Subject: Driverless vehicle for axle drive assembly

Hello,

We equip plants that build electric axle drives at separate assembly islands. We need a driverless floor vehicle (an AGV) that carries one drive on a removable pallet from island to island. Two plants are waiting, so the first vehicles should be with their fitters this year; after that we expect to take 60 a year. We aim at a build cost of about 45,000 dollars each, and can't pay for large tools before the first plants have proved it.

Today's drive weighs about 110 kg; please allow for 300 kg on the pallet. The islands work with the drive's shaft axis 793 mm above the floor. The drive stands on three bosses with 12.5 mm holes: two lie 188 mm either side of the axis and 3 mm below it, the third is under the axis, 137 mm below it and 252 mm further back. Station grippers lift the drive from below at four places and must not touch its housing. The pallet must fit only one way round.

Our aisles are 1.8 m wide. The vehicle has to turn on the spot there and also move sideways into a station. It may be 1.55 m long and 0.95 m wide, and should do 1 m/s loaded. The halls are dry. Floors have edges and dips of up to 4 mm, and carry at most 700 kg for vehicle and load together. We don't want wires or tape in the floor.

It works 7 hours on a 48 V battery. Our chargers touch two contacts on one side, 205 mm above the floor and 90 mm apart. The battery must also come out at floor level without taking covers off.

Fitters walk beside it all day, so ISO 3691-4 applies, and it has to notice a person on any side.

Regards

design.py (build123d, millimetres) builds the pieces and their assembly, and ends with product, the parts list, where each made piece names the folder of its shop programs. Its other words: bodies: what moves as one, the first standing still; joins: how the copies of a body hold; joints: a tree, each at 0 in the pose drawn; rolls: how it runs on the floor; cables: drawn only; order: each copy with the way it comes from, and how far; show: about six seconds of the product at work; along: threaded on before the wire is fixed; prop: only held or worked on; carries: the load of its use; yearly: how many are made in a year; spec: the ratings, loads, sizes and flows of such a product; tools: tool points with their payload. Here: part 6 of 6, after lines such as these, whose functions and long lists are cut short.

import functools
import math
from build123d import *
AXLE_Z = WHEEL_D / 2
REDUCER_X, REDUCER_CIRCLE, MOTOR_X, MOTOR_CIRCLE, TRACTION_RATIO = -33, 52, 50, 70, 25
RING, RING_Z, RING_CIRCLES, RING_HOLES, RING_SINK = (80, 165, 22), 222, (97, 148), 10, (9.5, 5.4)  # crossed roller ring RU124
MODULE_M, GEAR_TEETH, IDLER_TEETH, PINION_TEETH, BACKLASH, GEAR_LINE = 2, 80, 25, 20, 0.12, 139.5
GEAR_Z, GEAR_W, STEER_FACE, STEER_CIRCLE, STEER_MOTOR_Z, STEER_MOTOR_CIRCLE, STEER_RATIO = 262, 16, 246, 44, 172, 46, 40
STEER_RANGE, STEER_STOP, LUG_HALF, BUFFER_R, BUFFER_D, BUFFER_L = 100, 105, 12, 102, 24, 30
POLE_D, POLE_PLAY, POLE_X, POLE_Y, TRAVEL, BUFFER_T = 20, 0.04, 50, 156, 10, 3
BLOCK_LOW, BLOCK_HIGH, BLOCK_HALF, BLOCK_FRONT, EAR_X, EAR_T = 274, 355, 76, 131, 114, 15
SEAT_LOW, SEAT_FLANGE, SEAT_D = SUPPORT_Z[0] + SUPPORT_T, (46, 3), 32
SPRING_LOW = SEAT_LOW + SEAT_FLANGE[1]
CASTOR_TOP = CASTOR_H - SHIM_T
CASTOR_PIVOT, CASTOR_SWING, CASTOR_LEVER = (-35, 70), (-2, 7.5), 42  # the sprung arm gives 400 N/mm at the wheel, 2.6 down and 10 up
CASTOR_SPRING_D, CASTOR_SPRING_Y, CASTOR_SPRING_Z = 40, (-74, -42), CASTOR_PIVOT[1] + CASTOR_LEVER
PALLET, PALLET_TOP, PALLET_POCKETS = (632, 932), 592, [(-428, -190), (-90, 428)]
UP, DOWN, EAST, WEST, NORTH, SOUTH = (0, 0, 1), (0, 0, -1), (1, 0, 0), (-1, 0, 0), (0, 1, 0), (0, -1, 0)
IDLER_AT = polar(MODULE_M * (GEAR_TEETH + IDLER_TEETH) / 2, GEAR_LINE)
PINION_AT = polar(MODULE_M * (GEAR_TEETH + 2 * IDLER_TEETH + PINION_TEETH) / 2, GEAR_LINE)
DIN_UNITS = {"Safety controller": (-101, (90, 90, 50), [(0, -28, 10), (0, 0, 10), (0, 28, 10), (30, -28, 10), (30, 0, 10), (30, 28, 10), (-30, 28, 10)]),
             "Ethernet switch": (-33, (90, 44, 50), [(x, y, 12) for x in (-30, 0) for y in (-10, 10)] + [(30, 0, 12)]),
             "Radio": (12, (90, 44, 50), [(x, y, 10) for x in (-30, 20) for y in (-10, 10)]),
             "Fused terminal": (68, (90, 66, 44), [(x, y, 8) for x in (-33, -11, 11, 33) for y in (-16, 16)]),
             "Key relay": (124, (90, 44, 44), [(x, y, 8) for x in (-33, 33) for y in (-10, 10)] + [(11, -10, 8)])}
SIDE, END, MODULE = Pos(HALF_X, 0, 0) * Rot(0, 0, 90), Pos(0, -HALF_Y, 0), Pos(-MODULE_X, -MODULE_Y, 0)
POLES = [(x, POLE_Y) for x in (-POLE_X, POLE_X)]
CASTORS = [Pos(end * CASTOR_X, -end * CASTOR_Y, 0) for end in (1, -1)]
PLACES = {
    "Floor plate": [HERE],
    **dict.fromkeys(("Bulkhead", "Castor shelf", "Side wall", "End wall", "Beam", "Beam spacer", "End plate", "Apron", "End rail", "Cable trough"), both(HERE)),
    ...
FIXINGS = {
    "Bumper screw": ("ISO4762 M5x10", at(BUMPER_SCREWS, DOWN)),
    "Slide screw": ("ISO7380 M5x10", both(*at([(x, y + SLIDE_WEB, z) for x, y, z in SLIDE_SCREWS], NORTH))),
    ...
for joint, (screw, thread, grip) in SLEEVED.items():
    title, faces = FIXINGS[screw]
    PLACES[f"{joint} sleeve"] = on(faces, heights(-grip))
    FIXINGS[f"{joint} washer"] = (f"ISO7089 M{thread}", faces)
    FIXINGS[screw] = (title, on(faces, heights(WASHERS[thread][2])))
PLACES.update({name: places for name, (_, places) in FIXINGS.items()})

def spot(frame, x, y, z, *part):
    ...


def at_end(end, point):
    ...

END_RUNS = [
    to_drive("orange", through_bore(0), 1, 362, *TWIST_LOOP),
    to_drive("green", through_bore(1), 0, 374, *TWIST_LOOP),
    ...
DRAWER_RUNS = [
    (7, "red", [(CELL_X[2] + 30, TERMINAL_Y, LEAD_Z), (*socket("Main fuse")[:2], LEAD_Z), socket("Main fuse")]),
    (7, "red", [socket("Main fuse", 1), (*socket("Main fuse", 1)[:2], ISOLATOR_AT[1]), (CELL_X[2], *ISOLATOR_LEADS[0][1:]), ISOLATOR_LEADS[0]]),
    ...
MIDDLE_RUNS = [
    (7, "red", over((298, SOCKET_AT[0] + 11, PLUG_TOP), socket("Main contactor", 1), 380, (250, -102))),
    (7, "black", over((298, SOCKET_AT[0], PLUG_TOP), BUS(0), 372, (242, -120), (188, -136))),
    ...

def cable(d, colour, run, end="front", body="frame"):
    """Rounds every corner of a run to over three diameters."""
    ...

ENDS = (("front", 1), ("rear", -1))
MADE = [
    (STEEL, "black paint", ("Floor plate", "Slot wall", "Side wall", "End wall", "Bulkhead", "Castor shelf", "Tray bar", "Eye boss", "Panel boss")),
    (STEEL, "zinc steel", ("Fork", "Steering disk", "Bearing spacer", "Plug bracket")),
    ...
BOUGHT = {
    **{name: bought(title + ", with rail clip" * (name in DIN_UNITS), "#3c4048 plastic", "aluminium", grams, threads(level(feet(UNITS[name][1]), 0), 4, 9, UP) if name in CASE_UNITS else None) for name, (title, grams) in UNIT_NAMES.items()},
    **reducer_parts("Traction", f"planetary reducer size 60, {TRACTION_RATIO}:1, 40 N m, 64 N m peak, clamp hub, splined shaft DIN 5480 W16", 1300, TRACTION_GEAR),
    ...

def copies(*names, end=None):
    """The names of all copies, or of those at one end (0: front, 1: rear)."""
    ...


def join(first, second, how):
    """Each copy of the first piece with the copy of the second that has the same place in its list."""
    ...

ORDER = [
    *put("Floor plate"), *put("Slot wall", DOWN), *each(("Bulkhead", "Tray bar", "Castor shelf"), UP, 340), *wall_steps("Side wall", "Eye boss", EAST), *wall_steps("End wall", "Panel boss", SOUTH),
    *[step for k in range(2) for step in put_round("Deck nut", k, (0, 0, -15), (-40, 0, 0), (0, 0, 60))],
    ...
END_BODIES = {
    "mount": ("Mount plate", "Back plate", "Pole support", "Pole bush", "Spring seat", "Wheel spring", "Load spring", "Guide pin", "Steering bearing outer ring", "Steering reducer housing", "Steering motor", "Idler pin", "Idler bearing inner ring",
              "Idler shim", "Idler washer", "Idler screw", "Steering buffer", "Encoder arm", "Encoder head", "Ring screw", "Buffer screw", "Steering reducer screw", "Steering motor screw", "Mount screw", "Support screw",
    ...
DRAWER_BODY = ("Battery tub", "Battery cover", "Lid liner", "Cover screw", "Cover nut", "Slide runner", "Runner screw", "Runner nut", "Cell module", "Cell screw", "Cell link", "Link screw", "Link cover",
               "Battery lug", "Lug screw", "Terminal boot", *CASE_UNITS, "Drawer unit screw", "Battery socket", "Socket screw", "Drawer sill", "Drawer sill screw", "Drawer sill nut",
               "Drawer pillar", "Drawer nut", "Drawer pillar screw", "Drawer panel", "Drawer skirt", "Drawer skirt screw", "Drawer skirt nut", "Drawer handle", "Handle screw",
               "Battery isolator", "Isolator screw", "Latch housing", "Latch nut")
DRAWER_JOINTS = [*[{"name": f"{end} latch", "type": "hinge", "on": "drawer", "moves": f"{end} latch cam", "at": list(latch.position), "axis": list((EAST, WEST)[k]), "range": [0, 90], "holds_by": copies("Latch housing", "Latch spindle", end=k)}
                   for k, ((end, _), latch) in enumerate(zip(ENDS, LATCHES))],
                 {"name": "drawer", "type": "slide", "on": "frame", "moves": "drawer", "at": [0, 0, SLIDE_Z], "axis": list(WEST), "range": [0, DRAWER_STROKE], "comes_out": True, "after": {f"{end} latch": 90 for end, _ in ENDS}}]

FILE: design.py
def running_gear(k):
    """Joints, stops, couples, springs and drives of one end. Both ends measure their angles about the same directions."""
    end, sign = ENDS[k]
    one = lambda name, n=0: copies(name, end=k)[n]
    point = lambda x, y, z: list(at_end(sign, spot(MODULE, x, y, z)))
    hinge = lambda name, parent, child, where, axis, **more: {"name": f"{end} {name}", "type": "hinge", "on": parent if parent == "frame" else f"{end} {parent}", "moves": f"{end} {child}", "at": list(where), "axis": list(axis), **more}
    couple = lambda follows, drive, ratio, between, **more: {"follows": f"{end} {follows}", "drive": f"{end} {drive}", "ratio": ratio, "between": [one(name) for name in between], **more}
    castor_seats = [list(spot(CASTORS[k], 0, y, CASTOR_SPRING_Z)) for y in CASTOR_SPRING_Y]
    return {
        "joints": [{"name": f"{end} suspension", "type": "slide", "on": "frame", "moves": f"{end} mount", "at": point(0, POLE_Y, BLOCK_LOW), "axis": list(UP), "range": [-TRAVEL, TRAVEL]},
                   hinge("steering", "mount", "fork", point(0, 0, RING_Z + RING[2] / 2), UP, range=[-STEER_RANGE, STEER_RANGE]), hinge("traction", "fork", "wheel", point(0, 0, AXLE_Z), EAST),
                   hinge("traction rotor", "fork", "traction rotor", point(MOTOR_X, 0, AXLE_Z), EAST), hinge("idler", "mount", "idler", point(*IDLER_AT, GEAR_Z + GEAR_W / 2), UP),
                   hinge("pinion", "mount", "pinion", point(*PINION_AT, STEER_FACE), UP), hinge("steering rotor", "mount", "steering rotor", point(*PINION_AT, STEER_MOTOR_Z), UP),
                   hinge("castor swivel", "frame", "castor fork", spot(CASTORS[k], 0, 0, CASTOR_TOP - 20), UP),
                   hinge("castor arm", "castor fork", "castor arm", spot(CASTORS[k], 0, *CASTOR_PIVOT), EAST, range=list(CASTOR_SWING)),
                   hinge("castor wheel", "castor arm", "castor wheel", spot(PLACES["Castor wheel"][k], 0, 0, 0), EAST)],
        "stops": [{"joint": f"{end} suspension", "at": TRAVEL, "between": [one("Spring seat"), one("End buffer")]}, {"joint": f"{end} suspension", "at": -TRAVEL, "between": [one("Pole support", 1), one("End buffer", 2)]},
                  *[{"joint": f"{end} castor arm", "at": angle, "between": [one("Castor arm"), one("Castor fork")]} for angle in CASTOR_SWING]],
        "couples": [couple("traction rotor", "traction", TRACTION_RATIO, ("Traction reducer input", "Traction reducer output"), unit=True), couple("idler", "steering", -GEAR_TEETH / IDLER_TEETH, ("Idler", "Disk gear")),
                    couple("pinion", "idler", -IDLER_TEETH / PINION_TEETH, ("Pinion", "Idler")), couple("steering rotor", "pinion", STEER_RATIO, ("Steering reducer input", "Steering reducer output"), unit=True)],
        "springs": [*[{"copy": one("Wheel spring", n), "from": [f"{end} mount", point(*pole, SPRING_LOW)], "to": ["frame", point(*pole, BLOCK_LOW)]} for n, pole in enumerate(POLES)],
                    {"copy": one("Load spring"), "from": [f"{end} mount", point(0, POLE_Y, SEAT_LOW)], "to": ["frame", point(0, POLE_Y, BLOCK_LOW)]},
                    {"copy": one("Castor spring"), "from": [f"{end} castor fork", castor_seats[0]], "to": [f"{end} castor arm", castor_seats[1]]}],
        "drives": [{"joint": f"{end} traction", "by": [one("Traction motor"), one("Traction rotor")], "rated": 28, "peak": 60, "speed": 690, "brake": True},
                   {"joint": f"{end} steering", "by": [one("Steering motor"), one("Steering rotor")], "rated": 40, "peak": 100, "speed": 90}],
    }


WELDS = [("Bulkhead", "Floor plate"), ("Slot wall", "Floor plate"), ("Slot wall", "Side wall"), ("End wall", "Floor plate"), ("Castor shelf", "Bulkhead"), ("Castor shelf", "Side wall"), ("Castor shelf", "End wall"),
         ("Eye boss", "Side wall"), ("Panel boss", "End wall")]
CROSS_WELDS = [("Side wall", "Bulkhead"), ("End wall", "Side wall"), ("Tray bar", "Bulkhead")]
PRESSED = [("Tyre", "Hub"), ("Hub seal", "Hub"), ("Hub bearing outer ring", "Hub"), ("Hub bearing inner ring", "Axle"), ("Idler pin", "Mount plate"), ("Idler bearing outer ring", "Idler"), ("Pole bush", "Pole support"),
           ("Block dowel", "Bearing block"), ("Guide pin", "Pole support"), ("Encoder pin", "Disk gear"), ("Drawer nut", "Battery tub"), ("Drawer sill nut", "Battery tub"),
           ("Cover nut", "Battery tub"), ("Runner nut", "Battery tub"), ("DIN rail nut", "Main tray"), ("Board standoff", "End tray"),
           ("Main unit nut", "Main tray"), ("End unit nut", "End tray"), ("Clamp nut", "End tray"), ("Deck nut", "Side wall"), ("Bracket nut", "End wall"), ("Cable plug", "Disk gear")]
GLUED = [("Corner lens right", "Corner cover right"), ("Corner lens left", "Corner cover left"), ("Light bar", "Upper side panel"), ("End light guide", "Upper end panel"), ("Encoder ring", "Disk gear"),
         ("End buffer", "Bearing block"), ("Antenna", "End wall"), ("Corner lamp right", "Corner cover right"), ("Corner lamp left", "Corner cover left"), ("Key bezel", "Lower end panel"),
         ("Lid liner", "Battery cover"), ("Sensor pad", "Sensor lid"), ("Transponder", "Pallet")]
JOINS = [  # the bearings' rings, seals, bushes and dowels have their interference in their own tolerances, and are drawn size on size
    *[pair for how, pairs in (("weld", WELDS), ("press", PRESSED), ("glue", GLUED)) for first, second in pairs for pair in join(first, second, how)],
    *[[one, other, "weld"] for first, second in CROSS_WELDS for one in copies(first) for other in copies(second)],
    *[[bar, f"Corner cover {('right', 'left')[k % 2]}-{k // 2 + 1}", "glue"] for k, bar in enumerate(copies("Tail light bar"))],
    *[pair for first, second in (("Corner grommet", "End wall"), ("Deck grommet", "Deck")) for pair in join(first, second, "snap")],
    *[pair for first, second in (("Link cover", "Cell link"), *[(name, "DIN rail") for name in DIN_UNITS]) for pair in join(first, second, "clamp")],
    *join("Traction rotor", "Traction reducer input", "clamp"), *join("Steering rotor", "Steering reducer input", "clamp"),
    *join("Cable tie", "Harness rail", "tie"), ["Terminal boot-1", "Cell module-1", "press"], ["Terminal boot-2", "Cell module-3", "press"],
    ["Round pin-1", "Beam-1", "press"], ["Slot pin-1", "Beam-2", "press"],
    *[[pin, frame, "press"] for pin, frame in zip(copies("Contact frame pin"), copies("Contact frame minus", "Contact frame plus"))],
    ["Cable anchor-1", "Side plate-1", "glue"],
    ["Reader head-1", "Beam-1", "glue"],  # screwed in flush, with thread lock
    *[[pin, stand, "press"] for pin, stand in zip(copies("Support pin"), copies("Front support", "Rear support"))],
    *[["Pallet-1", beam, "rests"] for beam in copies("Beam")], *[["Axle drive-1", stand, "rests"] for stand in copies("Front support", "Rear support")],
]
# The carried drive is no part of the vehicle. These screws belong to its handling adapters, but sit in the drive and leave with it, so they are listed with it as props
CARRIED = ("Cradle screw", "Bow eye screw", "Rear adapter screw", "Knob screw")
PIECES = {**{name: {"folder": name.lower().replace(" minus", "").replace(" plus", "").replace(" ", "_"), "material": material, "finish": finish} for material, finish, names in MADE for name in names},
          **BOUGHT, **{name: {"bought": title, "finish": "blackened steel" if name in ("Panel screw", "Knob screw") else "zinc steel"} for name, (title, _) in FIXINGS.items()}}
GEAR = [running_gear(k) for k in range(2)]

product = {
    "name": "Assembly AGV with two steered drive wheels",
    "yearly": 60,
    "pieces": {name: {**piece, "prop": True} if name in CARRIED else piece for name, piece in PIECES.items()},
    "bodies": {"frame": ["Floor plate-1"], "drawer": copies(*DRAWER_BODY), **{f"{end} {body}": copies(*names, end=k) for k, (end, _) in enumerate(ENDS) for body, names in END_BODIES.items()}},
    "joins": JOINS,
    # The steering's range is the controller's; the disk's lug meets a buffer at STEER_STOP. The servo drives limit the peak torques to what the reducers bear.
    **{word: GEAR[0][word] + GEAR[1][word] for word in GEAR[0]},
    "joints": GEAR[0]["joints"] + GEAR[1]["joints"] + DRAWER_JOINTS,
    "rolls": {"along": list(SOUTH), "wheels": [[f"{end} {joint}", f"{name}-{k + 1}"] for k, (end, _) in enumerate(ENDS) for joint, name in (("traction", "Tyre"), ("castor wheel", "Castor wheel"))]},
    "tools": [{"on": "Pallet-1", "at": [0, 0, PALLET_TOP], "payload_kg": 300}],
    "carries": [{"on": ["Pallet-1"], "newtons": 3000}],
    # 48 V, 80 A fused: cells, main fuse, isolator, socket and plug, the main contactor's live stud, the distributor's battery bus; the return passes the battery monitor's shunt.
    #   The isolator's knob is outside, on the drawer's panel. The drawer parts from its plug as it is drawn, so no lead is undone; the pilot contacts part first, and the battery monitor switches off.
    #   Battery bus, live while the isolator is on: through a 10 A fuse, the key relay and one feed diode to the converter, 2.5 mm2, 6 A; to the precharge unit; from the contacts through the charge contactor, 16 mm2, 60 A.
    #   Wake feed: from the contacts' stud of the charge contactor in 16 mm2 to the 10 A wake fuse, and on in 2.5 mm2 through the other feed diode to the converter. The diodes keep the contacts dead.
    #   The converter's input and the key relay's coil return to the distributor's minus bar (black), as the battery and the minus contact do.
    #   A charger thus powers the controls of a flat vehicle, which close the charge contactor; the battery monitor still lets charge in. A portable charger does the same in an aisle.
    #   One contact of each key (grey trunk) works the key relay, which switches nothing but the converter's feed, and opens 2 s after "off", when the vehicle stands.
    #   Two more channels of each key (yellow) go to its input block. The safety controller closes the main contactor only at "run": keyed off at a charger, the vehicle can only charge.
    #   Held at "release", a key asks the safety controller to open the brakes for pushing. It does so only from standstill with STO on, and drops them at a stop button or above 0.5 m/s.
    #   Drive bus, behind the main contactor and the precharge unit: to each servo drive, 6 mm2, 42 A peak (black trunk). A stop opens this bus only, so controls and encoders stay on.
    #   The cell monitors are chained to the battery monitor (grey), which reports to the computer (violet). The frame carries no current; its strap drains static charge.
    # 24 V, 10 A: converter, fused terminal; from there computer (1 A), switch, radio, each drive's logic and brake (1 A, blue trunk), and the safety controller, whose yellow trunk feeds each end's input block (2 A).
    # Each servo drive: traction motor and its brake (orange, 11 A, 30 A peak), steering motor (orange, 4 A, 12 A peak), both motor encoders and the steering encoder (green); CAN to the computer (violet trunk).
    #   On the safe bus (yellow) it takes STO and the command for its two-channel brake output, the only feed of the brake, and reports safe speed and steering angle, by which the safety controller picks the scanners' fields.
    # Each input block: two scanners, two stop buttons, a key, four docking sensors, the drive's safe bus, and 24 V for signal board and end switch.
    # Each end switch: both scanners' data, service socket, data link and, at the front, the pallet reader with its head (PoE); its uplink (green trunk) goes through the middle switch to the computer.
    # The safety controller switches both contactor coils and the precharge relay. Each signal board, on the computer's RS-485 (white trunk), switches two corner lamps with their tails, a light bar, a fan and a sounder.
    # Each lead ends at the mouth of its socket, and its keyed plug is not drawn
    "cables": [*[cable(d, colour, [at_end(sign, point) for point in run], end) for end, sign in ENDS for d, colour, run in END_RUNS], *[cable(*run) for run in MIDDLE_RUNS],
               *[cable(*run, body="drawer") for run in DRAWER_RUNS]],
    "order": ORDER,
    "show": [{"light": True, "seconds": 0.5}, {"move": {"roll": 700}, "seconds": 2},
             {"move": {f"{end} {joint}": 90 for end, _ in ENDS for joint in ("steering", "castor swivel")}, "seconds": 1.2},
             {"move": {f"{end} {joint}": 0 for end, _ in ENDS for joint in ("steering", "castor swivel")}, "seconds": 1.2}, {"move": {"roll": 1200}, "seconds": 1.5}],
    "spec": {"grams": 320000, "volts": 48, "watts": 350, "run_hours": 7, "ip": 20,
             "loads": [{"joint": drive["joint"], "newton_metres": drive["peak"]} for drive in GEAR[0]["drives"]]},
}
